We need a robot presenter for the rental fleet: a self-driving base carrying a see-through 55-inch OLED screen upright, with an animated host that guests can talk to and touch. Trade fairs and restaurants hire these for a few days, so they get leaned on, bumped, wiped down with cleaner and pushed about by crews who've never seen one. Plan on 200 a year. I'd like a build cost near $9,500, about half of it the panel, and no more than $10,000 of tooling.

The panel is bought: 707 x 1,222 mm, driver boards along one long edge, and you may cover 15 mm of that edge but nothing else. The camera should look guests in the face. Keep the robot under 900 mm long, 650 wide, 1.95 m high and 130 kg, and let it turn on the spot in a 1.1 m aisle. The base must carry 100 kg, display included, so we can add accessories. It drives at 0.8 m/s or better, climbs a 1 in 12 ramp, sees what's ahead and beside it, and stops within 0.5 m on the level. People must be able to hit an emergency stop from either long side (IEC 60204-1). Someone leaning on the screen with 100 N at 1.5 m mustn't break it or tip it over.

It's all indoors. I want 5 hours a charge at 190 W from a 38.4 V pack, and a full recharge within 8 hours, by cable or on our existing docks: 43.2 V, 5 A, two contacts 23 mm apart, the lower one 105 mm off the floor. Crews must be able to cut the battery, change a fuse and free the wheels for pushing without taking the screen off. When it does come apart, no two-person lift over 65 kg.

# The design

## What hire work does to a tall screen

The glass puts weight high on a narrow base, and guests push it at shoulder height. I plan on 118 kg (1,158 N): about 56 kg of display and 62 kg of base. At the full 100 kg on the base, the robot weighs 162 kg.

The load cases are a ramp foot, an emergency stop, and 100 N at 1.5 m. The tooling limit rules out moulds for the large covers.

## Screen along the base

| Choice | Taken | Alternative, and why it loses |
|---|---|---|
| Screen direction | Along the centre line | Across: column and glass take 779 mm, over the 650 width limit |
| Screen support | One column on the driver edge, short arm above | A post at each edge fits in about 850 mm, but covers an edge that must stay clear |
| Ground contact | Unsprung swivel casters, sprung drive wheels | Casters on 5.4 N/mm springs: a 200 N stop at 430 mm height would swing the top about 130 mm |
| Drive | Hub motors | Geared motors inboard: only 5 mm remains between hub and battery tray, and 45 mm at most on the wider base |
| Housing | Folded and rolled steel | Moulded covers: tools for a 791 mm shell don't fit the tooling budget |

The deck is 795 x 560 mm. The glass ends 5.5 mm inside its front edge, so on a level floor the deck meets a wall first. A forward tilt of 0.23 degrees (5.5 mm over 1,384 mm) puts the glass's top corner ahead, so the deck needs a front bumper that reaches further. A 3 mm steel nose plate sits 1 mm behind the front skin.

The drive wheels stand at mid-length, so the robot turns about its middle. The deck corners sweep 2 x (389 + 70) = 918 mm.

## Wheels that follow the floor

At the foot of a 1 in 12 ramp the front casters stand 15.4 mm up, and the body lifts 15.4 x 285/470 = 9.3 mm at the drive wheels. Fixed wheels would hang free. Each wheel therefore rides on a 160 mm arm with 11 mm of travel up and 12 down, ended by rubber rings.

The spring stands over the axle. Its 28 mm of preload at 5.4 N/mm gives 151 N; with the wheel's own weight each tyre carries about 175 N. The casters keep 1,158 - 350 = 808 N.

The arms lead, with their pivots behind the wheels. Driving forward lightens a tyre by 66/160 of its push, and braking presses it down.

## Push, torque and stopping

- **Grip:** at a friction of 0.6, each tyre gives 0.6 x 175 / (1 + 0.6 x 66/160) = 84 N, or 168 N together.
- **Ramp:** 96 N of slope and 17 N of rolling drag make 113 N, or 4.0 N m a wheel. At 162 kg it is 156 N and 5.5 N m. The motors give 5 N m continuously and 13 N m peak.
- **Turning:** scrubbing the casters round takes an estimated 21 N m, or 75 N and 5.3 N m at each wheel.
- **Speed:** 820 degrees a second on a 140 mm tyre is 1.0 m/s.
- **Stop:** 7 N m a wheel gives 200 N. From 1 m/s that takes 0.30 m, and 0.41 m at 162 kg, rolling drag not counted.
- **Axle:** half the robot on one wheel, 579 N at 32 mm from the arm, puts 60 MPa in the 16 mm axle, weakened there by its 8 mm bore and its flat. The hub turns on sealed 6001 and 6003 bearings.

Caster swivels and wheels are passive, on ball races and plain axles.

## Glass held at three edges

The panel is bonded between two 3 mm tempered panes, making 8 mm and 19 kg. Clear glass continues below it into the deck. The laminate stands on a rubber liner in an aluminium channel, and that alone sets its height. Foam clamps in column and arm are tightened afterwards, so they don't carry its weight. The column covers 12 mm of the driver edge.

Inside the column runs a 60 x 20 x 3 steel tube. A 100 N push at 1.5 m gives 117 N m at its foot. Only 45.5 mm of the tube's width stands on the foot block, so it sees about 60 MPa there, with no help from sheet or glass. Four M8 screws hold the foot; spaced 27 mm across, the pulling pair sees about 2.2 kN each.

A 7.94 mm foot plate with windows ribs the deck and spreads this load to four posts through eight M8 screws. Clear silicone closes the deck's opening flush, so cleaner stays on top.

## Sensing, stopping and charging

The lidar sits in a slot round the nose, with its back wall behind a 270-degree sight line. A depth camera looks forward below it, and two ultrasonic sensors look back. Camera lenses in the arm sit at 1,747 mm.

A stop button sits in a yellow dish on each side, 6 mm proud of the skin. Either button brakes the motors at once and drops the drive relays 1 to 3 s later. A resistor then empties the drive rail and the windings are shorted. Releasing the button starts nothing.

The 38.4 V, 30 Ah pack holds 1,152 Wh. Its sixty 6 Ah cells, size 32700, lie 8 by 4 in two layers. They take 264 x 132 x 142 mm of a 272 x 142 x 194 case, which leaves room for the protection board. Nickelled brass strips at the rear meet the dock, beside a cable socket in a pocket above.

## Pieces for 200 a year

| Pieces | Material | Process and what it asks |
|---|---|---|
| Chassis plate, tray, posts, towers | S235 | Laser, brake, saw, weld; flat blanks and straight bends |
| Drive arms | Aluminium 6061-T6 | Milled; open seats, straight holes |
| Axle clamps, hatch frame, column foot | S235 | Laser; flat blanks, any threads within the plate's thickness |
| Shell, neck, deck rim | DC01 | Laser, rolled corners, welded seam; upright walls |
| Button dishes | DC01 | Spun; round; masked and painted yellow after the shell's white |
| Slot lip | ABS | Thermoformed on the one large forming tool, then routed; 3-degree draft |
| Column spine, back cover | DC01 | Laser, brake; relief at flange ends |
| Column tube, board rail, glass seats | S235 tube | Sawn, tapped M3 |
| Glass channel, clamp bars | 6061-T6 | Milled; sawn and drilled |
| Glass liner | EPDM | Profile cut to length |
| Corner lenses | Acrylic | Laser, bent hot; one radius |
| Spring seats, contact block | Acetal | Turned; milled |

Hub wheels, 75 mm casters, battery, computers, driver, converters, sensors, switches, handles and glass are bought.

## Leads that part with the display

Each motor lead leaves through its hollow axle and loops round the chassis plate, with slack for the travel, to a clip on the shelf. Video with power and three USB leads climb the column. They part at one 40-contact plug behind the rear hatch. A fan draws air from below; it leaves through the gaps round the chassis plate and the hatch's holes.

## Building and servicing

The frame gets casters, arms, springs, battery and electronics. The wired shell drops over it on six screws. The display is built separately: glass onto liner, then clamps, then sealant. It lowers onto two pilot pins and takes eight deck screws.

Six M3 screws open the hatch. Its 120 x 50 mm opening reaches the breaker, five fuses, the column plug and the tow switch, which frees the wheels.

## Check against the brief

| Target | Verdict |
|---|---|
| 900 x 650 x 1,950 mm | Met: 807 over the antenna, which leaves 93 for the front bumper, 568 over the stop buttons (648 on the wider base), 1,770 |
| 130 kg | Met as modelled: 118 kg. The wider base and tyre brakes bring it to an estimated 126 kg, or 168 kg with the full 100 kg on the base; to be weighed |
| 1.1 m aisle | Room met: 918 mm, or 964 on the wider base. Turning at 162 kg missed by calculation: scrub grows with the casters' load to about 115 N a wheel, above the 84 N of grip. On the wider base at 168 kg it's still about 100 N, though each wheel's lever grows from 140 to 180 mm. More spring preload must close the gap; how much has to be worked out and tested, as it unloads the casters |
| 100 kg on the base | Casters met with the load spread: even with 100 kg on top of the display they average 447 N against 736 N rated, and at 168 kg a diagonal pair alone on an uneven floor would carry 649 N each; deck to be tested |
| 0.8 m/s | Met: 1.0 m/s |
| 1 in 12 ramp | To be tested: 156 N needed loaded, or 162 N at 168 kg, against 168 N of grip on a dry floor and less at the ramp's foot, where the wheels droop; torque then exceeds the continuous rating. How long the motors bear that has to be worked out, and the added preload must raise the grip |
| Stop in 0.5 m | Forward, met by calculation: 0.30 m, 0.41 m loaded. In reverse, braking lightens the tyres and 168 N of grip gives 0.35 and 0.48 m, or 0.50 m at 168 kg without the added preload; to be tested |
| Stops on both sides, IEC 60204-1 | Fitted, category 1; to be tested. The dishes are yellow, as white ones would lack the background the standard asks for |
| View ahead and beside | Ahead, to be tested. Beside, missed toward the rear: the lidar's sight line leaves the deck's side 74 mm ahead of the middle and passes about 470 mm outside the rear corner. Side sensors must cover that wedge |
| Panel edges clear, camera at face height | Met: 12 mm covered on the driver edge only; lenses at 1,747 mm |
| Talk and touch | Fitted: ten-point touch film, eight microphones, two speakers; to be tested in a fair's noise |
| 100 N at 1.5 m | Column tube met by calculation: about 60 MPa, plus 13 MPa of shear if the push comes at the glass's free edge, against 235 MPa yield. Tipping missed for want of margin: an estimated 118 N until the base is wider. Glass, clamps and tipping to be tested |
| 5 h at 190 W | Met: 1,152/190 = 6.1 h, and still 5 h down to 83% capacity. A 25 Ah pack would be about 2 kg lighter, but its 5.05 h would fall short once it had lost just over 1% |
| Recharge in 8 h | Met with the screen off: 30 Ah / 4.4 A = 6.8 h |
| Dock contacts | Met: 23 mm apart, lower at 105 mm |
| Battery, fuses and wheels with screen on | Met through the hatch as modelled; room there for the brakes' hand release to be checked. Pushed at 0.5 m/s, the brake resistor still takes an estimated 34 W, a drag of 68 N |
| 65 kg lift | Met as modelled: about 56 kg for the display, 62 kg for the base. The wider base and tyre brakes add an estimated 4 kg of steel and 2 kg of brakes to the base, and 2 kg of steel to the display. At 68 kg the base is over the limit for two, so a label on its rear face asks for rolling up a ramp or a lift by three. These and the total to be weighed again after the changes |
| Cleaner and bumps | To be tested, bumps with the front bumper fitted |
| $9,500 build, $10,000 tooling | Not costed, and quotes are needed before release; sheet steel, sawn stock and one large forming tool serve it |

Tipping is the tightest point. With the casters turned inward, the far pair lifts at 808 x 0.175 / 1.5 = 94 N. The droop stop then holds the heel near 2 degrees, and the robot goes over at an estimated 118 N. That is too close to 100 N: the base must grow 80 mm wider, with casters and drive wheels 40 mm further out each side. This adds 1,158 x 0.04 / 1.5 = 31 N, at the cost of weight and a 964 mm sweep. It adds nothing against a backward push along the screen, where the rear casters, turned inward, stand 225 mm behind the middle and the display's weight lies toward them. That tipping force has to be worked out, and those casters moved back if it's as low. Two places have to be worked out for the wider base: the pivot blocks' screws would come up inside the rear posts, and the lidar's slot must reach 40 mm further back, where a shell tab sits.

There is no friction brake. With shorted windings it still creeps down a 1 in 12 ramp at an estimated 0.23 m/s, or 0.32 m/s at 162 kg, so it must not be parked there. Each drive arm needs a spring-applied shoe on its tyre, since the motor lead fills the hollow axle and leaves no way for a hand release into the hub. The two must hold 168 kg there without power and let go by hand from behind the hatch; both to be tested.

Changing the battery means lifting off the display, then the electronics shelf. Two people lift the display by four handles, two on each long side; without them it would hang on suction lifters. M8 screws hold them through the deck and the foot plate's outer rib, and silicone under their feet keeps cleaner out. Each pair is centred 60 mm behind the deck's middle, where the display's weight is estimated to lie.

The wider base, higher spring preload, tyre brakes, side sensors and front bumper are not in the model that follows. It can't be released until they are.

design.py (build123d, millimetres) builds the pieces and their assembly, and ends with product, the parts list, where each made piece names the folder of its shop programs. Its other words: bodies: what moves as one, the first standing still; joins: how the copies of a body hold; joints: a tree, each at 0 in the pose drawn; stops: copies that meet at the end of a range; rolls: how it runs on the floor; springs: their two ends; cables: drawn only; order: each copy with the way it comes from, and how far; show: about six seconds of the product at work; along: threaded on before the wire is fixed; carries: the load of its use; yearly: how many are made in a year; spec: the ratings, loads, sizes and flows of such a product; drives: what moves each axis; tools: tool points with their payload. Part 1 of 4:

FILE: design.py
"""Mobile avatar display robot: a 55-inch transparent OLED on a self-driving base. +x is the front, -y the screen's side."""

import math

from build123d import *


# ---- Sheet and plate gauges
T_COVER, T_SKIN, T_DECK, T_SPINE = 1.21, 1.52, 1.9, 2.28
T_FRAME, T_TAPPING, T_PLATE, T_CAP = 3.04, 3.42, 7.94, 9.53
FIT = 0.2  # gap between pieces that lie in each other
COAT_PLAY, WELD_PLAY = 0.5, 1  # added to a powder-coated cut-out, and to a hole whose mate is welded in place
CLEAR = {3: 3.4, 4: 4.5, 5: 5.5, 8: 9}  # clearance holes, ISO 273 medium
PITCH = {3: 0.5, 4: 0.7, 5: 0.8, 8: 1.25, 12: 1.75}  # ISO 261 coarse
CLINCH = {3: (4.2, 6.3, 1.5), 4: (5.4, 7.9, 2), 5: (6.4, 8.7, 2)}  # self-clinching nuts: hole, body and height
SIDES = (-1, 1)  # right, left

# ---- Deck
DECK_L, DECK_W, DECK_R, DECK_Z, RIM_H = 795, 560, 70, 325, 23
DECK_HOLE, DECK_SINK = 18.5, 18  # for ISO 10642 M8
REAR_POST, FRONT_POST = (-148.5, 205), (132.5, 135)  # middles of the pairs of deck screws
PAIR = (17.5, 15)  # each screw of a pair lies this far from its middle
FOOT_TOP = DECK_Z - T_DECK
FOOT_Z = FOOT_TOP - T_PLATE
FOOT, FOOT_RIB, FOOT_R = (786, 530, 65), 28, 20  # the plate's windows leave ribs under the deck
RIB_X, RIB_Y = FOOT[0] / 2 - FOOT_RIB, FOOT[1] / 2 - FOOT_RIB
FOOT_WINDOWS = [[(-RIB_X, 75), (-195, RIB_Y), (-RIB_X, RIB_Y)], [(-110, RIB_Y), (-50, 65), (55, 65), (115, 175), (115, RIB_Y)],
                [(175, RIB_Y), (175, 175), (235, 35), (RIB_X, 35), (RIB_X, RIB_Y)]]  # left half
CHANNEL_END, CHANNEL_W, CHANNEL_H, CHANNEL_GROOVE = 378, 40, 13, 10  # it stays above the rim's edge, on which the lifted display stands
CHANNEL_SCREWS, CHANNEL_SINK = (200, 26, 4, 2), 11.3  # pitches and counts; for ISO 10642 M5
LINER_T = 2.5  # the rubber that the glass stands on and between
PILOT_HOLE, PILOT_SINK = 9, 14  # two pins on the posts guide the deck down
HANDLE, HANDLE_BAR, HANDLE_PITCH, HANDLE_THREAD = (140, 20, 50), 14, 120, 18
HANDLE_X = (-250, 130)  # on each long side, centred on the display's weight

# ---- Shell
SHELL_L, SHELL_W, SHELL_R, SKIRT_Z, LEDGE_Z = 791, 556, 68, 48, 277
LEDGE_W, NECK_IN, NECK_TOP = 26, 10, 306
LENS_FROM, LENS_TOP = (265, 141), 299  # the lamp windows run round the corners from here
LENS_T, LENS_LAP, LAMP_T, LAMP_H = 3, 10, 6, 12
SLOT_X, SLOT_LOW, SLOT_TOP = 76, 82, 194
WALL_APEX = (260, 58)
CEILING_LAP, APEX_R, WALL_GAP = 4, 10, 0.5
LIP_RUN, LIP_SKIRT, LIP_DRAFT, LIP_R = 57, 9.5, 3, 4
LIP_T, LIP_LAP, LIP_HOLE = 2.65, 8, 5.5  # its holes let the plastic grow
LIP_GAP = 1.5  # to shell and wall, for the formed sheet's scatter and its growth in the warm
BAY_X, BAY_Z, BAY_W, BAY_DRAFT, BAY_SPLAY = 328, 90, 250, 10, 25  # recess for the depth camera in the lip
BAY_WINDOW, BAY_WINDOW_R = (80, 16), 4
LIP_SCREWS = [(x, s * y) for x, y in ((215, 170), (295, 110)) for s in SIDES]
STOP_AT, DISH_D, DISH_DEEP = (-218, 190), 62, 22
DISH_FLOOR, DISH_RIM, DISH_R, STOP_HOLE = 36, 80, 3, 22 + COAT_PLAY  # ISO 22 mm control hole
TAB_X, TAB_Y, TAB_W, TAB_H, TAB_END = (-310, -90, 40), 228, 30, 30, 12

# ---- Rear face: across to the right, and height, as seen from behind
HATCH_AT, HATCH, HATCH_R, HATCH_GAP = (-117, 207), (128, 70), 3, 0.5
HATCH_SCREWS = (59, 60, 3, 2)
HATCH_FRAME, HATCH_OPEN = (146, 88), (120, 50)
SERVICE, SERVICE_TOP, SERVICE_DEEP = (126, 53), 30, 56  # a tray behind the hatch, open above for the column's leads; all on its back wall faces the hatch
BREAKER_AT, FUSES_AT, TOW_AT, COUPLER_AT = ((across, 2) for across in (-47, -20, 6, 38))  # from the middle of the hatch
BREAKER, BREAKER_BEZEL, BREAKER_TERMINALS, BREAKER_TAB = (17.5, 36, 36), (21.5, 40), 18, (6.3, 0.8, 8)
FUSE_BLOCK, FUSE_BEZEL, FUSE_PITCH, FUSE_TERMINALS = (20, 38, 26), (24, 42), 7, 13
FUSE_HEAD, FUSE_BLADE, FUSE_BLADES, FUSE_GRIP = (10.9, 3.8, 8.8), (2.8, 0.8, 7.5), 8.1, 0.05  # mini blade fuse, ISO 8820-3
FUSES = {"Drive fuse": 25, "Display fuse": 10, "Charge fuse": 7.5, "Computer fuse": 5, "Control fuse": 1}  # amperes, from the bottom up
TOW_CASE, TOW_D, TOW_BUSH, TOW_PIVOT, TOW_LEVER, TOW_TILT = (22, 13, 14), 6, 9, 7, 12, 8
COUPLER, COUPLER_BEZEL, COUPLER_PLUG, COUPLER_MATE, COUPLER_PITCH = (20, 42, 18), (24, 43), (12, 38, 35), 8, 9
FACE_T = 1.2  # the bezel of a snap-in part
VENT_D, VENTS, VENT_AT = 2.5, (5.5, 5, 20, 4), (0, -14.5)
PUCK_AT, PUCK_D, PUCK_H = (-21, -9), 52, 14
POCKET_AT, POCKET, POCKET_DEEP, CONTROL_PITCH = (112, 206), (130, 72), 24, 50
POWER_HOLE, CHARGE_HOLE = 19 + COAT_PLAY, 20 + COAT_PLAY  # 19 mm push button and GX20 socket
GAUGE_AT, GAUGE, GAUGE_BODY = (0, 194), (60, 42), (54, 36, 17)
IR_AT, IR_SLOT, IR_PITCH = (0, 163), (26, 3), 5.5
STRIPS_AT, STRIP, STRIP_PITCH = (0, 116.5), (84, 11), 23
STRIP_T, STRIP_R, STRIP_PROUD, STRIP_SCREWS, STRIP_THREAD = 10, 3, 4, 60, 6
FERRULE_D, FERRULE_L, FERRULE_FLANGE = 5, 6, (8, 1)  # screw and ring terminal bear on the strip through this brass, not on the plastic
BEZEL, BEZEL_PROUD = (90, 17), 2
BEZEL_H = T_TAPPING + T_SKIN + BEZEL_PROUD
STRIP_SEAT = BEZEL_H + STRIP_PROUD - STRIP_T
BLOCK, BLOCK_SCREWS, TAPPING_STRIP = (124, 48, FERRULE_L - STRIP_SEAT), (110, 30, 2, 2), (14, 48)
SONAR_AT, SONAR_PITCH, SONAR_D, SLEEVE_D, SONAR_HOLE = (0, 79), 30, 16, 22, 19
USB_AT, USB_BODY = (-158, 139), (14, 7, 20)
JACK_AT, JACK_D = (-121, 136), 12
LABEL_AT, LABEL = (130, 135), (80, 45, 0.2)

# ---- Frame
CHASSIS_Z = 100  # the casters' height
CHASSIS_TOP = CHASSIS_Z + T_PLATE
CHASSIS_X, CHASSIS_W, CHASSIS_R = (-360, 318), 482, 30
NOSE_Z, NOSE_FLANGE = 68, 260  # this plate takes a knock on the shell's front
POST, POST_WALL, POST_VENT, CAP, CAP_R = 30, 3, 12, (60, 56), 8
POST_H = FOOT_Z - T_CAP - CHASSIS_TOP
TRAY_X, TRAY_L, TRAY_W, TRAY_TOP, TRAY_FLANGE = -32.5, 275, 208, 200, 26
SHELF, SHELF_SCREW_X, SHELF_SCREW_Y = (268, 350), (-158, -54, 93), 121
SHELF_TOP = TRAY_TOP + T_FRAME
P_CLIP_AT, P_CLIP_W, P_CLIP_T, P_CLIP_SCREW, P_CLIP_END = (-59, 165), 10, 1.2, 12, 17  # these hold the motor leads
WHEEL_WINDOW, BOSS_NOTCH = (152, 58), 48  # the hub's boss rises into the notch
GRILLE_SLOT, GRILLE_PITCH, GRILLE_D = 8, 15, 70
CASTER_X, CASTER_Y = (-255, 215), 205

# ---- Drive and suspension
TRACK, WHEEL_D, TYRE_W, TYRE_R = 280, 140, 42, 7  # the skirt hides the drive wheels
ARM_Y, ARM_W, ARM_LOW, ARM_TOP, CROWN = 186, 27.8, -5.5, 13, 20  # heights from the wheel's axis
CROWN_END = -23  # the crown that carries the spring stays inside the spring's window
# The arms lead. A tyre's forward push then lightens it by 66/160 of that push, so it slips before the front casters can lift, and braking presses it down.
PIVOT = (-160, -4)
PIVOT_BOSS, PIVOT_D, PIVOT_L, BUSH_D, BUSH_L = ARM_TOP - PIVOT[1], 16, 30, 18, 12  # ISO 7379 screw
BUMP, DROOP = 11, 12  # up and down at the wheel, to the rubber rings; the foot of a 1 in 12 ramp takes 9.3
PIVOT_BLOCK, PIVOT_SCREWS, PIVOT_TAP = (62, 24, 50), 28, 12
PIN_D, PIN_L, PIN_PROUD, PIN_PITCH, PIN_HOLE, PIN_SLIP = 5, 16, 7, 50, 4.97, 5.03  # two dowels in each pivot block set its wheel's direction
PIVOT_DROP = WHEEL_D / 2 + PIVOT[1] - CHASSIS_Z
CLAMP_L, CLAMP_SCREWS = 54, 32
# The upper rings carry the whole robot at 15 mm of rise, squeezed by a quarter. The arm is clear of the plate to 18, and the turning hub stays 3 clear throughout.
ROD_X, ROD_D, ROD_L, ROD_HOLE, RING_D, RING_BORE, RING_T, ROD_WASHER = -60, 10, 55, 17, 26, 9.6, 10, (10.5, 20, 2)  # travel stop
# The spring stands over the axle and has 5.4 N/mm. With its own 25 N each wheel bears 175 N, and 125 N at the foot of a ramp; the casters keep two thirds of the weight.
SPRING_D, SPRING_WIRE, SPRING_COILS, SPRING_FREE, SPRING_FITTED = 34, 3.5, 10, 98, 70
SEAT_D, SEAT_T, SPIGOT_D, SPIGOT_H, SEAT_HOLE, SEAT_DEEP, SPRING_WINDOW = 34, 4, 26, 10, 8.1, 7, (62, 44)
TOWER_L, TOWER_W, TOWER_H, TOWER_R = 86, 28, 76, 10
DOWEL_D, DOWEL_L, DOWEL_HOLE, DOWEL_PROUD = 8, 16, 7.97, 6
LEAD_IN = 0.5

# ---- Hub wheel, bought whole: z runs outward along the axle from the tyre's middle
DRUM_D, DRUM_FLANGE, DRUM_BORE, DRUM_ROOM = 116, 119, 104, 98
DRUM_Z = dict(boss=-31, relief=-29, seat=-28, back=-25, flange=-21, floor=-20, shoulder=-16, mouth=21)
DRUM_BOSS, DRUM_RELIEF, HUB_PCD, HUB_SCREWS, HUB_THREAD = 34, 22, 110, 6, 8
COVER_Z = dict(boss=14, spigot=18, seat=24.2, face=25, nose=27)  # the seat leaves the bearings 0.2 of end play
COVER_BOSS, COVER_HOLE, SPIGOT_PLAY = 44, 29, 0.06
DRUM_BEARING, COVER_BEARING = (12, 28, 8), (17, 35, 10)  # 6001 and 6003 to ISO 15, sealed
RUBBER_PRESS = 0.3  # grommets are this much larger than their holes
DRUM_SEAT, COVER_SEAT = DRUM_BEARING[1], COVER_BEARING[1]
STATOR_BORE, STATOR_HUB = 20, 16
AXLE_STEPS = [(11.98, -28, -20), (16, -20, -15.5), (STATOR_BORE, -15.5, 4), (26, 4, 7), (21, 7, 14), (16.98, 14, 24), (15.97, 24, 66)]  # diameter, from, to
AXLE_D, AXLE_FLAT, AXLE_BORE, LEAD_HOLE, LEAD_Z = 16, 6, 8, 6.5, 10.5
KEY_W, KEY_L, KEY_Z, KEY_DEEP = 6, 14, -4, 3.5  # DIN 6885 A
CLIP_GROOVE, CLIP_SLOT, CLIP_T, CLIP_B, CLIP_LUG, CLIP_GAP, CLIP_HOLE = 19, 1.3, 1.2, 2.6, 4, 3.6, 2  # DIN 471 20 x 1.2
CLIP_Z, KEY_FLOOR = KEY_Z - STATOR_HUB / 2, STATOR_BORE / 2 - KEY_DEEP
MOTOR_LEAD = 7  # three phases of 1 mm2, each 2 across, and a screened sensor lead of 3
HALL, HALL_SLOTS = (1.5, 4, 3), 3  # the Hall sensors lie in slot mouths at the air gap, this many slots apart
STATOR_D, STACK_Z, SLOTS, MAGNETS, AIR_GAP, END_TURNS = 92, (-15, 9), 27, 30, 0.5, 4
YOKE_R, YOKE_W, TOOTH_W, SHOE_T, COIL_W = 29, 5, 3.6, 2, 6.8

# ---- Column: u from its rear face, v above the floor, depth from its screen side
COLUMN_X, COLUMN_W, COLUMN_TOP = -387, 82, 1770
BOOM_END, BOOM_LOW, BOOM_TOP = 430, 1712, 1766  # the camera arm
SPINE_R, COVER_R, RELIEF = 1.2, 1.2, 2.5
TUBE, TUBE_WALL, TUBE_R, TUBE_U, TUBE_TOP = (60, 20), 3, 4, 49.5, 1742
PILLAR_L, BOARD_GAP, BOARD_T = 30, 5, 1.6
SEAT_DEPTH = T_SPINE + TUBE[1]
COLUMN_T = SEAT_DEPTH + PILLAR_L + T_COVER
LENS_U, LENS_PITCH, LENS_V, LENS_D = 369.5, 35, 1747, 18
MIC_U, MIC_GROUPS, MIC_PITCH, MIC_V, MIC_D = 244.5, 81, 10, 1734, 2.5
RAIL_U, RAIL_V, RAIL_PILLARS = (20, 325), 1752, (35, 285)
BOOM_SEATS, BOOM_SEAT_L, BOOM_SEAT_V, BOOM_SCREW_V, BOOM_SCREW_PITCH = (135, 375), 80, 1726, 1729, 50
PILLAR_U, PILLAR_V = 49, (355, 648, 948, 1248, 1548, 1705)
HEEL_U, HEEL_W, HEEL_SCREWS, CABLE_WAY = 34, 62, (42, 27, 2, 2), (22, 26)  # the column's foot
WAY_R, GROMMET_T = 8, 1

# ---- Display
GLASS_U, GLASS_END, GLASS_TOP, GLASS_T = 70, 779, 1709, 3
GLASS_PLAY = 2  # between the glass's edge and any steel
GLASS_TAB, TAB_R, GLASS_R, TOE_R = (420, 1723), 10, 3, 15  # the cover glass reaches up into the arm, and its toe clears the neck
PANEL_V, PANEL_H, PANEL_T, PANEL_IN = 1098, 1222, 2, 2  # the panel's thickness includes its two layers of bonding resin
PAD_T, PAD_FITTED, PAD_W = 3, 2, COLUMN_W - GLASS_U  # foam glazing tape
PAD_LOW = DECK_Z + GLASS_PLAY
GLASS_DEPTH = SEAT_DEPTH + PAD_FITTED
LAMINATE = 2 * GLASS_T + PANEL_T  # all three layers stand in the deck
GLASS_Y = GLASS_DEPTH + LAMINATE / 2 - COLUMN_T / 2
GLASS_LOW = FOOT_Z - CHANNEL_GROOVE + LINER_T  # the liner's floor alone sets the glass's height
LINER_W = LAMINATE + FIT + 2 * LINER_T
SLIT_W, FOOT_SLIT_W = LAMINATE + 2 * GLASS_PLAY, LINER_W + WELD_PLAY + COAT_PLAY
SLIT_X, SLIT_END = COLUMN_X + GLASS_U - GLASS_PLAY, COLUMN_X + GLASS_END + GLASS_PLAY
BAR_W, BAR_T, BAR_L, BAR_U, BAR_SCREW_U, BAR_PITCH, BAR_COUNT, BAR_OFF = 25, 5, 590, 66, 61, 135, 5, 300  # glass clamps
BOOM_BAR = (330, 20, 1724)  # length, width and height of its middle
SPACER_D, SPACER_BORE, BOOM_SPACER_L = 6, 3.2, GLASS_T + 2 * PAD_FITTED
SPACER_L = BOOM_SPACER_L + PANEL_T + GLASS_T
SOURCE_U, SOURCE, SOURCE_HOLE_U, SOURCE_PITCH, FILM_W, FILM_PITCH = 32, (22, 560), 28, 500, 50, 150
SOURCE_FLOAT, FILM_T, LOOP_U, LOOP_R = 2, 0.3, 48.5, 4.5  # slots and a loop in each film let the edge boards follow the glass
TCON_AT, TCON, TCON_PITCH = (41, 430), (40, 105), 90
TOUCH_U, VOICE_U, STICK, STICK_PITCH = 120, 225, (80, 20), 70
CAMERA_SCREWS = (303, 315)

# ---- Bought units in the base
BATTERY, BATTERY_PAD, BATTERY_PAD_Y = (272, 194, 142), (240, 40, 10), 65
BATTERY_SOCKETS, BATTERY_SOCKET_Z = (0, -26), 120  # power and data
UNIT_W, EAR_IN, EAR_PITCH, EAR_T = 86, 13, 106, 2  # cased electronics
REAR_UNIT, FRONT_UNIT = (-108, 88, 4), (21, 130, 6)  # x, length, and sockets in a row
# Each socket has the room of an RJ45 jack and of an HDMI plug's body, 20 x 11 x 35, the largest that are used.
SOCKET, SOCKET_PITCH, SOCKET_Z, PLUG_L, TERMINAL_H = (16, 4, 13), (21, 16), 12, 35, 6
AISLE = 68  # left between facing plugs for the bends of their leads
UNIT_Y = AISLE / 2 + PLUG_L + SOCKET[1] + UNIT_W / 2
RESISTOR_AT, RESISTOR, RESISTOR_SCREWS, RESISTOR_FOOT = (-300, -48), (98, 27, 26), (58, 37, 2, 2), (47.5, 3.5)  # it hangs in the open under the chassis plate, its heat sink
CONVERTER, CONVERTER_AT, CONVERTER_EARS = (74, 74, 32), (-218, 118), 86
SPEAKER_AT, SPEAKER_D, SPEAKER_PITCH, SPEAKER_H = (-305, 115), 78, 63, 39
FAN_X, FAN, FAN_T, FAN_PITCH = 165, 80, 25, 71.5
LIDAR_X, LIDAR_D, LIDAR_DROP, LIDAR_BODY, LIDAR_SCREWS = 354, 56, 32, (60, 60, 28), (20, 72, 2, 2)
DEPTH_CAMERA, DEPTH_SCREWS, LIP_POST_L = (22, 90, 22), 45, 25
LIP_Z = CHASSIS_TOP + LIP_POST_L + LIP_T
PCB_X, PCB, PCB_HOLES, PCB_POST_L = -272, (160, 110), (148, 98, 2, 2), 8
PCB_SOCKETS = dict(J1=(-48, 0), J2=(44, 0), J3=(-22, 50), J4=(-54, 50), J5=(-34, -47), J6=(-56, -47), J7=(-38, 50), J8=(60, 40),
                   J9=(44, 49), J10=(48, -49), J11=(26, -21), J12=(68, 30), J13=(-19, -49), J14=(-72, 0), J15=(65, -25))
CASTER_D, CASTER_W, CASTER_TRAIL, CASTER_AXLE, CASTER_HUB = 75, 25, 30, 8, 32  # the largest that swivels inside the skirt
CASTER_PLATE, CASTER_HOLES, CASTER_T, CASTER_RACE, CASTER_RH = (77, 67), (61.5, 51.5, 2, 2), 2.5, 50, 9
CASTER_WASHER = (8.4, 16, 1.6)  # ISO 7089 M8
STOP_HEAD, STOP_RISE, STOP_COLLAR, STOP_TRAVEL, STOP_DEEP, POWER_TRAVEL = 30, 28, 9, 5, 47, 2.5

UP, DOWN = (Align.CENTER, Align.CENTER, Align.MIN), (Align.CENTER, Align.CENTER, Align.MAX)
REAR = Plane((-SHELL_L / 2, 0, 0), x_dir=(0, -1, 0), z_dir=(-1, 0, 0))
FACE = Plane((COLUMN_X, -COLUMN_T / 2, 0), x_dir=(1, 0, 0), z_dir=(0, -1, 0))


def grid(dx, dy, nx, ny, at=(0, 0)):
    return [(at[0] + (i - (nx - 1) / 2) * dx, at[1] + (j - (ny - 1) / 2) * dy) for i in range(nx) for j in range(ny)]


def mirrored(x, y):
    return [(x, s * y) for s in SIDES]


POSTS = [(x, s * y, s * lean) for (x, y), lean in ((REAR_POST, -1), (FRONT_POST, 1)) for s in SIDES]
DECK_SCREWS = [(x + k * PAIR[0], y + k * lean * PAIR[1]) for x, y, lean in POSTS for k in SIDES]
CASTERS = [(x, s * CASTER_Y) for x in CASTER_X for s in SIDES]
CASTER_SCREWS = [p for at in CASTERS for p in grid(*CASTER_HOLES, at)]
BLOCK_Y = ARM_Y - PIVOT_L / 2 - PIVOT_BLOCK[1] / 2
BLOCK_BOLTS = [p for at in mirrored(PIVOT[0], BLOCK_Y) for p in grid(PIVOT_SCREWS, 0, 2, 1, at)]
BLOCK_PINS = [p for at in mirrored(PIVOT[0], BLOCK_Y) for p in grid(PIN_PITCH, 0, 2, 1, at)]
SPRINGS_AT = mirrored(0, ARM_Y)
PILOTS = [POSTS[0][:2], POSTS[-1][:2]]
HANDLES = [p for x in HANDLE_X for p in mirrored(x, (FOOT[1] - FOOT_RIB) / 2)]  # over the foot plate's outer rib
HANDLE_SCREWS = [p for at in HANDLES for p in grid(HANDLE_PITCH, 0, 2, 1, at)]
TAB_SCREWS = [p for x in TAB_X for p in mirrored(x, TAB_Y)]
SHELF_SCREWS = [p for x in SHELF_SCREW_X for p in mirrored(x, SHELF_SCREW_Y)]
TRAY_HOLES = [(x - TRAY_X, y) for x, y in SHELF_SCREWS]
BRAKE_SCREWS = grid(*RESISTOR_SCREWS, RESISTOR_AT)
UNIT_SCREWS = [p for x, length, _ in (REAR_UNIT, FRONT_UNIT) for at in mirrored(x, UNIT_Y) for p in grid(length - 2 * EAR_IN, EAR_PITCH, 2, 2, at)]
CONVERTER_SCREWS = [p for at in mirrored(*CONVERTER_AT) for p in grid(0, CONVERTER_EARS, 1, 2, at)]
SPEAKER_SCREWS = [p for at in mirrored(*SPEAKER_AT) for p in grid(SPEAKER_PITCH, SPEAKER_PITCH, 2, 2, at)]
P_CLIP_SCREWS = mirrored(P_CLIP_AT[0] + P_CLIP_SCREW, P_CLIP_AT[1])
FAN_SCREWS = grid(FAN_PITCH, FAN_PITCH, 2, 2, (FAN_X, 0))
PCB_SCREWS = grid(*PCB_HOLES, (PCB_X, 0))
DEPTH_X = CHASSIS_X[1] - DEPTH_CAMERA[0] / 2 - 2 * WELD_PLAY
CHANNEL_AT = ((SLIT_X + CHANNEL_END) / 2, GLASS_Y)
HEEL_X = COLUMN_X + HEEL_U
WAY_Y = COLUMN_T / 2 - T_COVER - FIT - CABLE_WAY[1] / 2
BAR_V = [PANEL_V + s * BAR_OFF for s in SIDES]
BAR_SCREWS = [p for v in BAR_V for p in grid(0, BAR_PITCH, 1, BAR_COUNT, (BAR_SCREW_U, v))]
BOOM_SCREWS = [p for u in BOOM_SEATS for p in grid(BOOM_SCREW_PITCH, 0, 2, 1, (u, BOOM_SCREW_V))]
BOOM_BAR_U = sum(BOOM_SEATS) / 2
TUBE_BOARDS = [p for v in BAR_V for p in grid(0, SOURCE_PITCH, 1, 2, (SOURCE_HOLE_U, v))] + grid(0, TCON_PITCH, 1, 2, TCON_AT)
RAIL_BOARDS = [p for u in (TOUCH_U, VOICE_U) for p in grid(STICK_PITCH, 0, 2, 1, (u, RAIL_V))]
TUBE_PILLARS, BOOM_PILLARS = [(PILLAR_U, v) for v in PILLAR_V], [(u, RAIL_V) for u in RAIL_PILLARS]
TUBE_LOW = FOOT_TOP + T_CAP
WALL_START = (SLOT_X - T_SKIN / 2, SHELL_W / 2 - T_SKIN - WALL_GAP)
WALL_ANGLE = math.atan2(WALL_START[1] - WALL_APEX[1], WALL_APEX[0] - WALL_START[0])
LIP_IN = T_SKIN + LIP_GAP
LIP_SLOPE = math.atan2(LIP_Z - SLOT_LOW, LIP_RUN)


# ---- Sketches and features that several pieces share
def bent(points, t, r):
    """The section of a sheet t thick whose middle runs through the points, with an inside radius r at each bend."""
    points = [Vector(p) for p in points]
    ways = [(b - a).normalized() for a, b in zip(points, points[1:])]
    left = [Vector(-w.Y, w.X) for w in (ways[0], *ways, ways[-1])]
    mitres = [(a + b) * (t / 2 / (1 + a.dot(b))) for a, b in zip(left, left[1:])]
    with BuildSketch() as section:
        Polygon(*[p - m for p, m in zip(points, mitres)], *[p + m for p, m in zip(points, mitres)][::-1], align=None)
        for p, m, a, b in zip(points[1:], mitres[1:], ways, ways[1:]):
            inward = m * math.copysign(1, a.cross(b).Z)
            fillet(section.vertices().sort_by_distance(p + inward)[0], r)
            fillet(section.vertices().sort_by_distance(p - inward)[0], r + t)
    return section.sketch


def flange(a, b, depth, t, r, longer=(0, 0)):
    """A flange folded down from a sheet whose outside lies on z = 0, left of the line a to b. Its leg may be longer than its bend."""
    a, b, outer = Vector(a), Vector(b), r + t
    along = (b - a).normalized()
    end = Plane(a, x_dir=along.cross(Vector(0, 0, 1)), z_dir=-along)
    with BuildPart() as fold:
        with BuildSketch(end):
            with Locations((0, -outer)):
                Circle(outer)
                Circle(r, mode=Mode.SUBTRACT)
                Rectangle(outer, outer, align=Align.MIN, mode=Mode.INTERSECT)
            with Locations((r, -outer)):
                Rectangle(t, depth - outer, align=(Align.MIN, Align.MAX))
        extrude(amount=-(b - a).length)
        with BuildSketch(end.offset(longer[0])):
            with Locations((r, -outer - FIT)):
                Rectangle(t, depth - outer - FIT, align=(Align.MIN, Align.MAX))
        extrude(amount=-(b - a).length - sum(longer))
    return fold.part


def plan(inset, wall=0):
    """The shell's outline set in by inset, or a ring of that outline."""
    with BuildSketch() as outline:
        RectangleRounded(SHELL_L - 2 * inset, SHELL_W - 2 * inset, SHELL_R - inset)
        if wall:
            RectangleRounded(SHELL_L - 2 * (inset + wall), SHELL_W - 2 * (inset + wall), SHELL_R - inset - wall, mode=Mode.SUBTRACT)
    return outline.sketch


def before_wall(lap):
    """All that lies in front of the slot's wall, and lap behind it."""
    x, y = WALL_APEX[0] - lap, WALL_APEX[1] - lap * math.tan((math.pi / 2 - WALL_ANGLE) / 2)
    half = [(x, y), (x - (DECK_W / 2 - y) / math.tan(WALL_ANGLE), DECK_W / 2), (DECK_L, DECK_W / 2)]
    with BuildSketch() as room:
        Polygon(*[(x, -y) for x, y in half], *half[::-1], align=None)
        fillet(room.vertices().filter_by_position(Axis.Y, -WALL_APEX[1], WALL_APEX[1]), APEX_R)
    return room.sketch


def corner_band(inset, t):
    """A band round the front left corner of the plan, a little longer than the lamp window."""
    with BuildSketch() as band:
        add(plan(inset, t))
        with Locations((LENS_FROM[0] - LENS_LAP, LENS_FROM[1] - LENS_LAP)):
            Rectangle(SHELL_L, SHELL_W, align=Align.MIN, mode=Mode.INTERSECT)
    return band.sketch.moved(Pos(SHELL_R - SHELL_L / 2, SHELL_R - SHELL_W / 2))


def circles(points, d):
    with BuildSketch() as holes:
        with Locations(*points):
            Circle(d / 2)
    return holes.sketch


def grille():
    with BuildSketch() as slots:
        for _, y in grid(0, GRILLE_PITCH, 1, 5):
            with Locations((0, y)):
                SlotOverall(round(2 * math.sqrt((GRILLE_D / 2) ** 2 - y * y)), GRILLE_SLOT)
    return slots.sketch


def turned(*profile):
    """A half section of radii and heights, ready to revolve about z."""
    with BuildSketch(Plane.XZ) as half:
        Polygon(*profile, align=None)
    return half.sketch


def rims(part, d, *heights):
    return [e for e in part.edges().filter_by(GeomType.CIRCLE) if abs(e.radius - d / 2) < 1e-3 and any(abs(e.arc_center.Z - z) < 1e-3 for z in heights)]


def sharp(part, edge):
    a, b = (face.normal_at(edge @ 0.5) for face in part.faces() if any(edge.is_same(e) for e in face.edges()))
    return a.get_angle(b) > 1


def box_tube(w, length, holes):
    """A length of the column's tube along y, its back on z = 0, with holes tapped M3 in its back."""
    with BuildPart() as tube:
        with BuildSketch(Plane.XZ):
            with Locations((0, -TUBE[1] / 2)):
                RectangleRounded(w, TUBE[1], TUBE_R)
                RectangleRounded(w - 2 * TUBE_WALL, TUBE[1] - 2 * TUBE_WALL, TUBE_R - TUBE_WALL, mode=Mode.SUBTRACT)
        extrude(amount=length / 2, both=True)
        extrude(circles(holes, 3), amount=-2 * TUBE_WALL, mode=Mode.SUBTRACT)
    return tube.part


# ---- Frame
CHASSIS_TAPS = {8: CASTER_SCREWS + mirrored(ROD_X, ARM_Y), 5: TAB_SCREWS, 4: LIP_SCREWS + FAN_SCREWS + CONVERTER_SCREWS + BRAKE_SCREWS, 3: SPEAKER_SCREWS + PCB_SCREWS}


def make_chassis_plate():
    with BuildPart() as plate:
        with BuildSketch():
            with Locations((sum(CHASSIS_X) / 2, 0)):
                RectangleRounded(CHASSIS_X[1] - CHASSIS_X[0], CHASSIS_W, CHASSIS_R)
            with Locations((TRAY_X, 0)):
                Rectangle(TRAY_L + 2 * FIT, TRAY_W + 2 * FIT, mode=Mode.SUBTRACT)
            with Locations(*mirrored(0, TRACK / 2 + 1)):
                RectangleRounded(*WHEEL_WINDOW, CAP_R, mode=Mode.SUBTRACT)
            Rectangle(BOSS_NOTCH, TRACK, mode=Mode.SUBTRACT)
            with Locations(*SPRINGS_AT):
                RectangleRounded(*SPRING_WINDOW, CAP_R, mode=Mode.SUBTRACT)
            with Locations(*mirrored(*SPEAKER_AT), (FAN_X, 0)):
                add(grille(), mode=Mode.SUBTRACT)
            add(circles([p[:2] for p in POSTS], POST_VENT), mode=Mode.SUBTRACT)
            add(circles(BLOCK_BOLTS, 8), mode=Mode.SUBTRACT)
            add(circles(BLOCK_PINS, PIN_SLIP), mode=Mode.SUBTRACT)
            add(circles(mirrored(DEPTH_X, DEPTH_SCREWS / 2), CLEAR[4]), mode=Mode.SUBTRACT)
            for d, places in CHASSIS_TAPS.items():
                add(circles(places, d), mode=Mode.SUBTRACT)
        extrude(amount=T_PLATE)
    return plate.part


def make_nose_plate():
    """Built upside down: its flange is welded under the chassis plate's front edge."""
    x = CHASSIS_X[1] + T_FRAME
    with BuildPart() as nose:
        with BuildSketch() as outline:
            add(plan(T_SKIN + WELD_PLAY))
            with Locations((x, 0)):
                Rectangle(DECK_L, DECK_W, align=(Align.MIN, Align.CENTER), mode=Mode.INTERSECT)
            fillet(outline.vertices().group_by(Axis.X)[0], T_FRAME)
        extrude(amount=-T_FRAME)
        add(flange((x, NOSE_FLANGE / 2), (x, -NOSE_FLANGE / 2), CHASSIS_Z - NOSE_Z, T_FRAME, T_FRAME))
    return nose.part


def make_battery_tray():
    y, low, top = (TRAY_W - T_FRAME) / 2, T_FRAME / 2, TRAY_TOP - SKIRT_Z - T_FRAME / 2
    edge = TRAY_W / 2 + TRAY_FLANGE
    with BuildPart() as tray:
        with BuildSketch(Plane.YZ):
            add(bent([(-edge, top), (-y, top), (-y, low), (y, low), (y, top), (edge, top)], T_FRAME, T_FRAME))
        extrude(amount=TRAY_L / 2, both=True)
        with Locations(*TRAY_HOLES):
            Hole(CLINCH[5][0] / 2)
    return tray.part


def make_post():
    with BuildPart() as post:
        Cylinder(POST / 2, POST_H, align=UP)
        Hole(POST / 2 - POST_WALL)
    return post.part


def make_post_cap():
    with BuildPart() as cap:
        with BuildSketch():
            RectangleRounded(*CAP, CAP_R)
        extrude(amount=T_CAP / 2, both=True)
        with Locations(*[(k * PAIR[0], k * PAIR[1]) for k in SIDES]):
            Hole(8 / 2)
        Hole(DOWEL_HOLE / 2)
    return cap.part


def make_spring_tower():
    x, top = (TOWER_L - T_PLATE) / 2, TOWER_H - T_PLATE / 2
    with BuildPart() as tower:
        with BuildSketch(Plane.XZ):
            add(bent([(-x, 0), (-x, top), (x, top), (x, 0)], T_PLATE, TOWER_R))
        extrude(amount=TOWER_W / 2, both=True)
        Hole(8 / 2)
    return tower.part


def make_shelf():
    with BuildPart() as shelf:
        with BuildSketch():
            RectangleRounded(*SHELF, CAP_R)
            add(circles(TRAY_HOLES, CLEAR[5]), mode=Mode.SUBTRACT)
            add(circles([(x - TRAY_X, y) for x, y in UNIT_SCREWS], 3), mode=Mode.SUBTRACT)
            add(circles([(x - TRAY_X, y) for x, y in P_CLIP_SCREWS], CLINCH[4][0]), mode=Mode.SUBTRACT)
        extrude(amount=T_FRAME)
    return shelf.part


def make_battery_pad():
    with BuildPart() as pad:
        with BuildSketch():
            RectangleRounded(*BATTERY_PAD[:2], 5)
        extrude(amount=BATTERY_PAD[2])
    return pad.part


# ---- Suspension
def make_pivot_block():
    """Its top lies on z = 0 and its outer face toward +y."""
    with BuildPart() as block:
        Box(*PIVOT_BLOCK, align=DOWN)
        with Locations(*grid(PIVOT_SCREWS, 0, 2, 1)):
            Hole(CLEAR[8] / 2)
        with Locations(*grid(PIN_PITCH, 0, 2, 1)):
            Hole(PIN_HOLE / 2, PIN_L - PIN_PROUD)
            with Locations((0, 0, PIN_PROUD - PIN_L)):
                Cone(0, PIN_D / 2 - 0.1, 0.3 * PIN_D, align=DOWN, mode=Mode.SUBTRACT)  # the drill's point
        with Locations(Location((0, 0, PIVOT_DROP), (90, 0, 0))):
            Hole(PIVOT_TAP / 2)
    return block.part


def arm_outline():
    with BuildSketch() as side:
        end, step = CLAMP_L / 2, CROWN_END - CROWN + ARM_TOP
        Polygon((end, ARM_LOW), (end, CROWN), (CROWN_END, CROWN), (step, ARM_TOP), (PIVOT[0], ARM_TOP), (PIVOT[0], ARM_LOW), align=None)
        with Locations(PIVOT):
            Circle(PIVOT_BOSS)
        fillet(side.vertices().filter_by_position(Axis.X, PIVOT[0] + FIT, PIVOT[0] + PIVOT_BOSS), 8)
        fillet(side.vertices().filter_by_position(Axis.X, step - FIT, CROWN_END + FIT), 8)
        fillet(side.vertices().group_by(Axis.X)[-1], 3)
        Circle(AXLE_D / 2, mode=Mode.SUBTRACT)
        Rectangle(AXLE_D, AXLE_D, align=(Align.CENTER, Align.MAX), mode=Mode.SUBTRACT)
    return side.sketch


def make_drive_arm():
    """Built about the wheel's axis, which runs along y."""
    with BuildPart() as arm:
        with BuildSketch(Plane.XZ):
            add(arm_outline())
            add(circles([PIVOT], BUSH_D), mode=Mode.SUBTRACT)
        extrude(amount=ARM_W / 2, both=True)
        chamfer([e for e in arm.edges().filter_by(GeomType.CIRCLE) if abs(e.radius - BUSH_D / 2) < 1e-3], LEAD_IN)
        with Locations(*grid(CLAMP_SCREWS, 0, 2, 1)):
            Hole(8 / 2)
        Hole(DOWEL_HOLE / 2)
        with Locations((ROD_X, 0)):
            Hole(ROD_HOLE / 2)
    return arm.part


def make_axle_clamp():
    with BuildPart() as clamp:
        with BuildSketch():
            RectangleRounded(CLAMP_L, ARM_W - FIT, 4)
            add(circles(grid(CLAMP_SCREWS, 0, 2, 1), CLEAR[8]), mode=Mode.SUBTRACT)
        extrude(amount=-T_CAP)
    return clamp.part


def make_spring():
    with BuildPart() as spring:
        Cylinder(SPRING_D / 2, SPRING_FITTED, align=UP)
        Hole(SPRING_D / 2 - SPRING_WIRE)
    return spring.part


def make_spring_seat():
    with BuildPart() as seat:
        Cylinder(SEAT_D / 2, SEAT_T, align=UP)
        Cylinder(SPIGOT_D / 2, SEAT_T + SPIGOT_H, align=UP)
        chamfer(seat.edges().group_by(Axis.Z)[-1], 2 * LEAD_IN)
        Cylinder(SEAT_HOLE / 2, SEAT_DEEP, align=UP, mode=Mode.SUBTRACT)
    return seat.part


def make_stop_ring():
    with BuildPart() as ring:
        Cylinder(RING_D / 2, RING_T, align=UP)
        Hole(RING_BORE / 2)
    return ring.part


# ---- Hub wheel
HALL_PLACES = PolarLocations(STATOR_D / 2, 3, start_angle=180 / SLOTS, angular_range=3 * HALL_SLOTS * 360 / SLOTS)


def make_hub_axle():
    with BuildPart() as axle:
        for d, start, end in AXLE_STEPS:
            with Locations((0, 0, start)):
                Cylinder(d / 2, end - start, align=UP)
        for k, (d, start, end) in enumerate(AXLE_STEPS):
            chamfer(rims(axle.part, d, *([start] if k <= 3 else []), *([end] if k >= 3 else [])), LEAD_IN)
        with Locations((0, 0, AXLE_STEPS[-1][2])):
            Cylinder(AXLE_BORE / 2, AXLE_STEPS[-1][2] - AXLE_STEPS[4][1], align=DOWN, mode=Mode.SUBTRACT)  # the lead runs here
        with Locations((AXLE_FLAT, 0, ARM_Y - TRACK / 2)):
            Box(AXLE_D, AXLE_D, ARM_W, align=(Align.MIN, Align.CENTER, Align.CENTER), mode=Mode.SUBTRACT)
        revolve(turned((CLIP_GROOVE / 2, CLIP_Z), (CLIP_GROOVE / 2, CLIP_Z - CLIP_SLOT), (STATOR_BORE, CLIP_Z - CLIP_SLOT), (STATOR_BORE, CLIP_Z)), Axis.Z, mode=Mode.SUBTRACT)
        with BuildSketch(Plane.YZ.offset(KEY_FLOOR)):
            with Locations((0, KEY_Z)):
                SlotOverall(KEY_L, KEY_W, rotation=90)
        extrude(amount=KEY_W, mode=Mode.SUBTRACT)
        with Locations(Location((0, 0, LEAD_Z), (0, 90, 0))):
            Cylinder(LEAD_HOLE / 2, AXLE_D, align=UP, mode=Mode.SUBTRACT)
    return axle.part


def make_hub_drum():
    z, seat = DRUM_Z, DRUM_SEAT
    with BuildPart() as drum:
        revolve(turned((0, z["boss"]), (DRUM_BOSS / 2, z["boss"]), (DRUM_BOSS / 2, z["back"]), (DRUM_FLANGE / 2, z["back"]),
                       (DRUM_FLANGE / 2, z["flange"]), (DRUM_D / 2, z["flange"]), (DRUM_D / 2, z["mouth"]), (DRUM_BORE / 2, z["mouth"]),
                       (DRUM_BORE / 2, z["shoulder"]), (DRUM_ROOM / 2, z["shoulder"]), (DRUM_ROOM / 2, z["floor"]), (seat / 2, z["floor"]),
                       (seat / 2, z["seat"]), (DRUM_RELIEF / 2, z["seat"]), (DRUM_RELIEF / 2, z["relief"]), (0, z["relief"])), Axis.Z)
        for d, at in ((DRUM_BOSS, "boss"), (DRUM_FLANGE, "back"), (DRUM_D, "mouth"), (DRUM_BORE, "mouth"), (seat, "floor")):
            chamfer(rims(drum.part, d, z[at]), LEAD_IN)
        with Locations((0, 0, z["mouth"])):
            with PolarLocations(HUB_PCD / 2, HUB_SCREWS):
                Hole(3 / 2, HUB_THREAD)
    return drum.part


def make_hub_cover():
    z, mouth, seat, spigot = COVER_Z, DRUM_Z["mouth"], COVER_SEAT, DRUM_BORE - SPIGOT_PLAY
    with BuildPart() as cover:
        revolve(turned((seat / 2, z["boss"]), (COVER_BOSS / 2, z["boss"]), (COVER_BOSS / 2, z["spigot"]), (spigot / 2, z["spigot"]),
                       (spigot / 2, mouth), (DRUM_D / 2, mouth), (DRUM_D / 2, z["face"]), (COVER_BOSS / 2, z["face"]), (COVER_BOSS / 2, z["nose"]),
                       (COVER_HOLE / 2, z["nose"]), (COVER_HOLE / 2, z["seat"]), (seat / 2, z["seat"])), Axis.Z)
        for d, at in ((seat, "boss"), (COVER_BOSS, "boss"), (spigot, "spigot"), (COVER_BOSS, "nose")):
            chamfer(rims(cover.part, d, z[at]), LEAD_IN)
        with PolarLocations(HUB_PCD / 2, HUB_SCREWS):
            Hole(CLEAR[3] / 2)
    return cover.part


def make_stator():
    low, top = STACK_Z
    with BuildPart() as stator:
        with BuildSketch(Plane.XY.offset(low)):
            Circle(STATOR_D / 2)
            Circle(STATOR_D / 2 - SHOE_T, mode=Mode.SUBTRACT)
            with PolarLocations(STATOR_D / 2, SLOTS, start_angle=180 / SLOTS):
                Rectangle(6, 2, mode=Mode.SUBTRACT)  # slot mouths
            with PolarLocations((YOKE_R + STATOR_D / 2) / 2 - 1, SLOTS):
                Rectangle(STATOR_D / 2 - YOKE_R, TOOTH_W)  # teeth
            Circle(YOKE_R)
            Circle(YOKE_R - YOKE_W, mode=Mode.SUBTRACT)
        extrude(amount=top - low)
        with Locations((0, 0, top)):
            with Locations(*HALL_PLACES):
                Box(2 * (HALL[0] + FIT), HALL[1] + FIT, HALL[2] + 1, align=DOWN, mode=Mode.SUBTRACT)
        with Locations((0, 0, KEY_Z)):
            Cylinder(YOKE_R - 1, YOKE_W)  # web
            Cylinder(STATOR_HUB, STATOR_HUB)  # hub
        Hole(STATOR_BORE / 2)
        Box(STATOR_BORE / 2 + 2.8, KEY_W, 2 * STATOR_D, align=(Align.MIN, Align.CENTER, Align.CENTER), mode=Mode.SUBTRACT)
    return stator.part


def make_windings():
    low, top = STACK_Z
    with BuildPart() as coil:
        with BuildSketch(Plane.YZ.offset(YOKE_R + 1)):
            with Locations((0, (low + top) / 2)):
                RectangleRounded(COIL_W, top - low + 2 * END_TURNS, 3)
                Rectangle(TOOTH_W, top - low, mode=Mode.SUBTRACT)
        extrude(amount=STATOR_D / 2 - SHOE_T - YOKE_R - 2)
    with BuildPart() as windings:
        with PolarLocations(0, SLOTS):
            add(coil.part)
        with Locations((0, 0, top + 1)):
            Cylinder(YOKE_R + 2, END_TURNS - 1, align=UP)  # the phases are joined in a ring
            Cylinder(YOKE_R - 2, END_TURNS - 1, align=UP, mode=Mode.SUBTRACT)
    return windings.part


def make_sensor_board():
    with BuildPart() as board:
        with BuildSketch(Plane.XY.offset(STACK_Z[1] + END_TURNS)):
            Circle(STATOR_D / 2)
            Circle(COVER_BOSS / 2 + 1, mode=Mode.SUBTRACT)
        extrude(amount=1.2)
        with Locations((0, 0, STACK_Z[1] - 1)):
            with Locations(*[place * Pos(-FIT - HALL[0] / 2, 0) for place in HALL_PLACES]):
                Box(*HALL, align=DOWN)  # Hall sensors
                Box(0.4, 3, END_TURNS + 1, align=UP)  # their legs
        with Locations((0, 0, STACK_Z[1] + END_TURNS)):
            with Locations((-COVER_BOSS / 2 - 3.5, 0)):
                Box(4, 5, 2.4, align=UP)  # encoder reader
    return board.part


def make_magnet_ring():
    inner = STATOR_D / 2 + AIR_GAP
    with BuildPart() as ring:
        with BuildSketch(Plane.XY.offset(DRUM_Z["shoulder"])):
            Circle(DRUM_BORE / 2 - 0.05)
            Circle(inner, mode=Mode.SUBTRACT)
            with PolarLocations(inner, MAGNETS):
                Rectangle(5, 1, mode=Mode.SUBTRACT)
        extrude(amount=STACK_Z[1] - STACK_Z[0] + 2)
    return ring.part


def make_encoder_ring():
    with BuildPart() as ring:
        Cylinder(COVER_BOSS / 2 + 6, 2, align=DOWN)
        Hole(COVER_BOSS / 2 + 0.05)
    return ring.part


def make_tyre():
    with BuildPart() as tyre:
        Cylinder(WHEEL_D / 2, TYRE_W)
        fillet(tyre.edges().filter_by(GeomType.CIRCLE), TYRE_R)
        Hole(DRUM_D / 2 + 0.05)
    return tyre.part


def make_key():
    with BuildPart() as key:
        with BuildSketch(Plane.YZ):
            SlotOverall(KEY_L, KEY_W, rotation=90)
        extrude(amount=KEY_W)
    return key.part


def make_circlip():
    inner, across = CLIP_GROOVE / 2, CLIP_GAP / 2 + CLIP_LUG / 2
    with BuildPart() as ring:
        with BuildSketch() as flat:
            with Locations((0, 0.2 * CLIP_B)):
                Circle(inner + 0.8 * CLIP_B)  # the ring thins toward its lugs
            with Locations((-across, -0.6 * inner), (across, -0.6 * inner)):
                Rectangle(CLIP_LUG, inner + CLIP_LUG, align=(Align.CENTER, Align.MAX))
            Circle(inner + CLIP_LUG, mode=Mode.INTERSECT)
            Circle(inner, mode=Mode.SUBTRACT)
            Rectangle(CLIP_GAP, inner + 2 * CLIP_LUG, align=(Align.CENTER, Align.MAX), mode=Mode.SUBTRACT)
            fillet(flat.vertices(), 0.15 * CLIP_B)
            low = math.sqrt((inner + CLIP_LUG - CLIP_HOLE) ** 2 - across**2)
            with Locations((-across, -low), (across, -low)):
                Circle(CLIP_HOLE / 2, mode=Mode.SUBTRACT)
        extrude(amount=CLIP_T)
    return ring.part


def bearing_ring(size, outer):
    bore, outside, width = size
    race = bore + 0.32 * (outside - bore)
    with BuildPart() as ring:
        Cylinder((outside if outer else race) / 2, width, align=UP)
        Hole((race + 0.5 if outer else bore) / 2)
        chamfer(rims(ring.part, outside if outer else bore, 0, width), 0.3)
    return ring.part


# ---- Shell: built over the middle of the floor
def make_shell():
    with BuildPart() as shell:
        with BuildSketch(Plane.XY.offset(SKIRT_Z)):
            add(plan(0, T_SKIN))
        extrude(amount=LEDGE_Z - T_SKIN - SKIRT_Z)
        with Locations((SLOT_X, 0, SLOT_LOW)):
            Box(DECK_L, DECK_W, SLOT_TOP - SLOT_LOW, align=(Align.MIN, Align.CENTER, Align.MIN), mode=Mode.SUBTRACT)
        with BuildSketch(Plane.XZ):
            add(circles([STOP_AT], DISH_D))
        extrude(amount=DECK_W, both=True, mode=Mode.SUBTRACT)
        with BuildSketch(REAR):
            with Locations(HATCH_AT):
                RectangleRounded(*[s + 2 * HATCH_GAP for s in HATCH], HATCH_R + HATCH_GAP)
            with Locations(POCKET_AT):
                Rectangle(*POCKET)
            with Locations(GAUGE_AT):
                Rectangle(*[s + COAT_PLAY for s in GAUGE_BODY[:2]])
            with Locations(USB_AT):
                Rectangle(*[s + COAT_PLAY for s in USB_BODY[:2]])
            with Locations(*grid(0, IR_PITCH, 1, 3, IR_AT)):
                SlotOverall(*IR_SLOT)
            with Locations(*grid(0, STRIP_PITCH, 1, 2, STRIPS_AT)):
                SlotOverall(*[s + WELD_PLAY for s in BEZEL])
            add(circles(grid(SONAR_PITCH, 0, 2, 1, SONAR_AT), SONAR_HOLE))
            add(circles([JACK_AT], 8 + COAT_PLAY))
        extrude(amount=-2 * T_SKIN, mode=Mode.SUBTRACT)
    return shell.part

def make_ledge():
    with BuildPart() as ledge:
        extrude(plan(0, LEDGE_W), amount=-T_SKIN)
    return ledge.part


def make_neck():
    with BuildPart() as neck:
        extrude(plan(NECK_IN, T_SKIN), amount=NECK_TOP - LEDGE_Z)
        with GridLocations(SHELL_L, SHELL_W, 2, 2):
            Box(SHELL_L - 2 * LENS_FROM[0], SHELL_W - 2 * LENS_FROM[1], LENS_TOP - LEDGE_Z, align=UP, mode=Mode.SUBTRACT)
    return neck.part


def make_corner_lens():
    with BuildPart() as lens:
        extrude(corner_band(NECK_IN + T_SKIN + 0.1, LENS_T), amount=(NECK_TOP - LEDGE_Z) / 2, both=True)
    return lens.part


def make_corner_lamp():
    with BuildPart() as lamp:
        extrude(corner_band(NECK_IN + T_SKIN + LENS_T + 2, LAMP_T), amount=LAMP_H / 2, both=True)
    return lamp.part


def make_slot_ceiling():
    with BuildPart() as ceiling:
        with BuildSketch():
            add(plan(T_SKIN + FIT))
            add(before_wall(CEILING_LAP), mode=Mode.INTERSECT)
            add(circles([(LIDAR_X, 0)], LIDAR_D + 2), mode=Mode.SUBTRACT)
            add(circles(grid(*LIDAR_SCREWS, (LIDAR_X, 0)), CLINCH[3][0]), mode=Mode.SUBTRACT)
        extrude(amount=T_SKIN)
    return ceiling.part


def make_slot_wall():
    low, high = SLOT_LOW + 1, LIP_Z + LIP_GAP
    run = (high - low) / math.tan(LIP_SLOPE) / math.sin(WALL_ANGLE)
    with BuildPart() as wall:
        with BuildSketch(Plane.XY.offset(low)):
            add(bent([mirrored(*WALL_START)[0], *mirrored(*WALL_APEX), WALL_START], T_SKIN, 2 * T_SKIN))
        extrude(amount=SLOT_TOP - low)
        with Locations((0, 0, high)):
            Box(DECK_L, 2 * (WALL_START[1] - run * math.sin(WALL_ANGLE)) - 4 * T_SKIN, high, align=DOWN, mode=Mode.SUBTRACT)
        for s in SIDES:  # the lower edge follows the lip
            along = Vector(math.cos(WALL_ANGLE), -s * math.sin(WALL_ANGLE))
            with BuildSketch(Plane((WALL_START[0], s * WALL_START[1], 0), x_dir=along, z_dir=along.cross(Vector(0, 0, 1)))):
                Polygon((0, low), (0, 0), (2 * run, 0), (2 * run, high), (run, high), align=None)
            extrude(amount=2 * T_SKIN, both=True, mode=Mode.SUBTRACT)
    return wall.part


def lip_form(inset):
    """The lip's outside, or with inset its inside, as a solid."""
    slope, draft = LIP_SLOPE, math.radians(LIP_DRAFT)
    low, top = SLOT_LOW - LIP_SKIRT, LIP_Z - inset
    crease = SLOT_LOW - inset * (math.sin(slope) - math.cos(draft)) / -math.cos(slope + draft)
    with BuildPart() as form:
        with BuildSketch(Plane.XY.offset(low)):
            add(plan(LIP_IN + inset / math.cos(draft)))
        extrude(amount=crease - low, taper=LIP_DRAFT)
        extrude(form.faces().sort_by(Axis.Z)[-1], amount=top - crease, taper=90 - math.degrees(slope))
        fillet(form.edges().filter_by_position(Axis.Z, crease - 0.01, crease + 0.01), LIP_R - inset)
        fillet(form.edges().group_by(Axis.Z)[-1], LIP_R - inset)
        with BuildPart(mode=Mode.SUBTRACT) as bay:
            reach = DECK_L / 2 - BAY_X + 10
            splay = reach * math.tan(math.radians(BAY_SPLAY))
            with BuildSketch(Plane.XY.offset(BAY_Z - inset)):
                Polygon((BAY_X, -BAY_W / 2), (BAY_X + reach, -BAY_W / 2 - splay), (BAY_X + reach, BAY_W / 2 + splay), (BAY_X, BAY_W / 2), align=None)
                if inset:
                    offset(amount=inset * math.tan(math.radians(45 - BAY_DRAFT / 2)), kind=Kind.INTERSECTION)
            extrude(amount=LIP_Z - SLOT_LOW, taper=-BAY_DRAFT)
            fillet(bay.edges().filter_by_position(Axis.X, 0, BAY_X + reach - 5).filter_by_position(Axis.Z, 0, LIP_Z), LIP_R + inset)
        fillet([e for e in form.edges() if sharp(form.part, e) and e.center().Z > low + 1], LIP_R - inset)
    return form.part


def make_slot_lip():
    with BuildPart() as lip:
        add(lip_form(0))
        add(lip_form(LIP_T), mode=Mode.SUBTRACT)
        extrude(before_wall(LIP_LAP), amount=SLOT_TOP, mode=Mode.INTERSECT)
        with Locations(*LIP_SCREWS):
            Hole(LIP_HOLE / 2)
        with BuildSketch(Plane.YZ.offset(CHASSIS_X[1] - 2)):
            with Locations((0, CHASSIS_TOP + DEPTH_CAMERA[2] / 2)):
                RectangleRounded(*BAY_WINDOW, BAY_WINDOW_R)
        extrude(amount=BAY_X - CHASSIS_X[1] + 2, mode=Mode.SUBTRACT)
    return lip.part


DISH_PROFILE = [(STOP_HOLE / 2, T_SKIN / 2), (DISH_FLOOR / 2, T_SKIN / 2), (DISH_D / 2 - 1, DISH_DEEP - T_SKIN / 2), (DISH_RIM / 2, DISH_DEEP - T_SKIN / 2)]


def make_button_dish():
    """The back of its floor lies on z = 0, and it opens toward +z."""
    with BuildPart() as dish:
        with BuildSketch(Plane.XZ):
            add(bent(DISH_PROFILE, T_SKIN, DISH_R))
        revolve(axis=Axis.Z)
    return dish.part


def make_control_pocket():
    """The back of its floor lies on z = 0, and it opens toward -z."""
    r = T_SKIN / 2
    x, y = POCKET[0] / 2 - r, POCKET[1] / 2 - r
    corners = [(-x, -y), (x, -y), (x, y), (-x, y), (-x, -y)]
    with BuildPart() as pocket:
        Box(2 * x, 2 * y, T_SKIN, align=DOWN)
        for k, (a, b) in enumerate(zip(corners, corners[1:])):
            add(flange(a, b, POCKET_DEEP, T_SKIN, r, (r - FIT, r - FIT) if k % 2 else (r + T_SKIN, r + T_SKIN)))
        for at, d in zip(grid(CONTROL_PITCH, 0, 2, 1), (CHARGE_HOLE, POWER_HOLE)):
            with Locations(at):
                Hole(d / 2)
    return pocket.part


def make_hatch_frame():
    with BuildPart() as frame:
        with BuildSketch():
            RectangleRounded(*HATCH_FRAME, 2 * HATCH_R)
            RectangleRounded(*HATCH_OPEN, HATCH_R, mode=Mode.SUBTRACT)
            add(circles(grid(*HATCH_SCREWS), 3), mode=Mode.SUBTRACT)
        extrude(amount=-T_FRAME)
    return frame.part


def make_service_panel():
    """Seen from the front: the back of its wall lies on z = 0, and its sides and floor reach toward -z."""
    r, deep = T_SKIN / 2, SERVICE_DEEP - T_FRAME
    x, y = SERVICE[0] / 2 - r, SERVICE[1] / 2 - r
    with BuildPart() as panel:
        with BuildSketch():
            with Locations((0, -y)):
                Rectangle(2 * x, y + SERVICE_TOP, align=(Align.CENTER, Align.MIN))
            for (across, up), body in ((BREAKER_AT, BREAKER), (FUSES_AT, FUSE_BLOCK), (COUPLER_AT, COUPLER)):
                with Locations((-across, up)):
                    Rectangle(*[s + COAT_PLAY for s in body[:2]], mode=Mode.SUBTRACT)
            add(circles([(-TOW_AT[0], TOW_AT[1])], TOW_D + COAT_PLAY), mode=Mode.SUBTRACT)
        extrude(amount=-T_SKIN)
        add(flange((-x, SERVICE_TOP), (-x, -y), deep, T_SKIN, r, (0, r - FIT)))
        add(flange((-x, -y), (x, -y), deep, T_SKIN, r, (r + T_SKIN, r + T_SKIN)))
        add(flange((x, -y), (x, SERVICE_TOP), deep, T_SKIN, r, (r - FIT, 0)))
    return panel.part


def make_hatch():
    with BuildPart() as hatch:
        with BuildSketch():
            RectangleRounded(*HATCH, HATCH_R)
            add(circles(grid(*HATCH_SCREWS), CLEAR[3]), mode=Mode.SUBTRACT)
            add(circles([PUCK_AT], 12 + COAT_PLAY), mode=Mode.SUBTRACT)
            add(circles([p for p in grid(*VENTS, VENT_AT) if math.dist(p, PUCK_AT) > PUCK_D / 2], VENT_D), mode=Mode.SUBTRACT)
        extrude(amount=-T_SKIN)
    return hatch.part


def make_tapping_strip():
    with BuildPart() as strip:
        with BuildSketch():
            RectangleRounded(*TAPPING_STRIP, 2)
            add(circles(grid(0, BLOCK_SCREWS[1], 1, 2), 3), mode=Mode.SUBTRACT)
        extrude(amount=-T_TAPPING)
    return strip.part
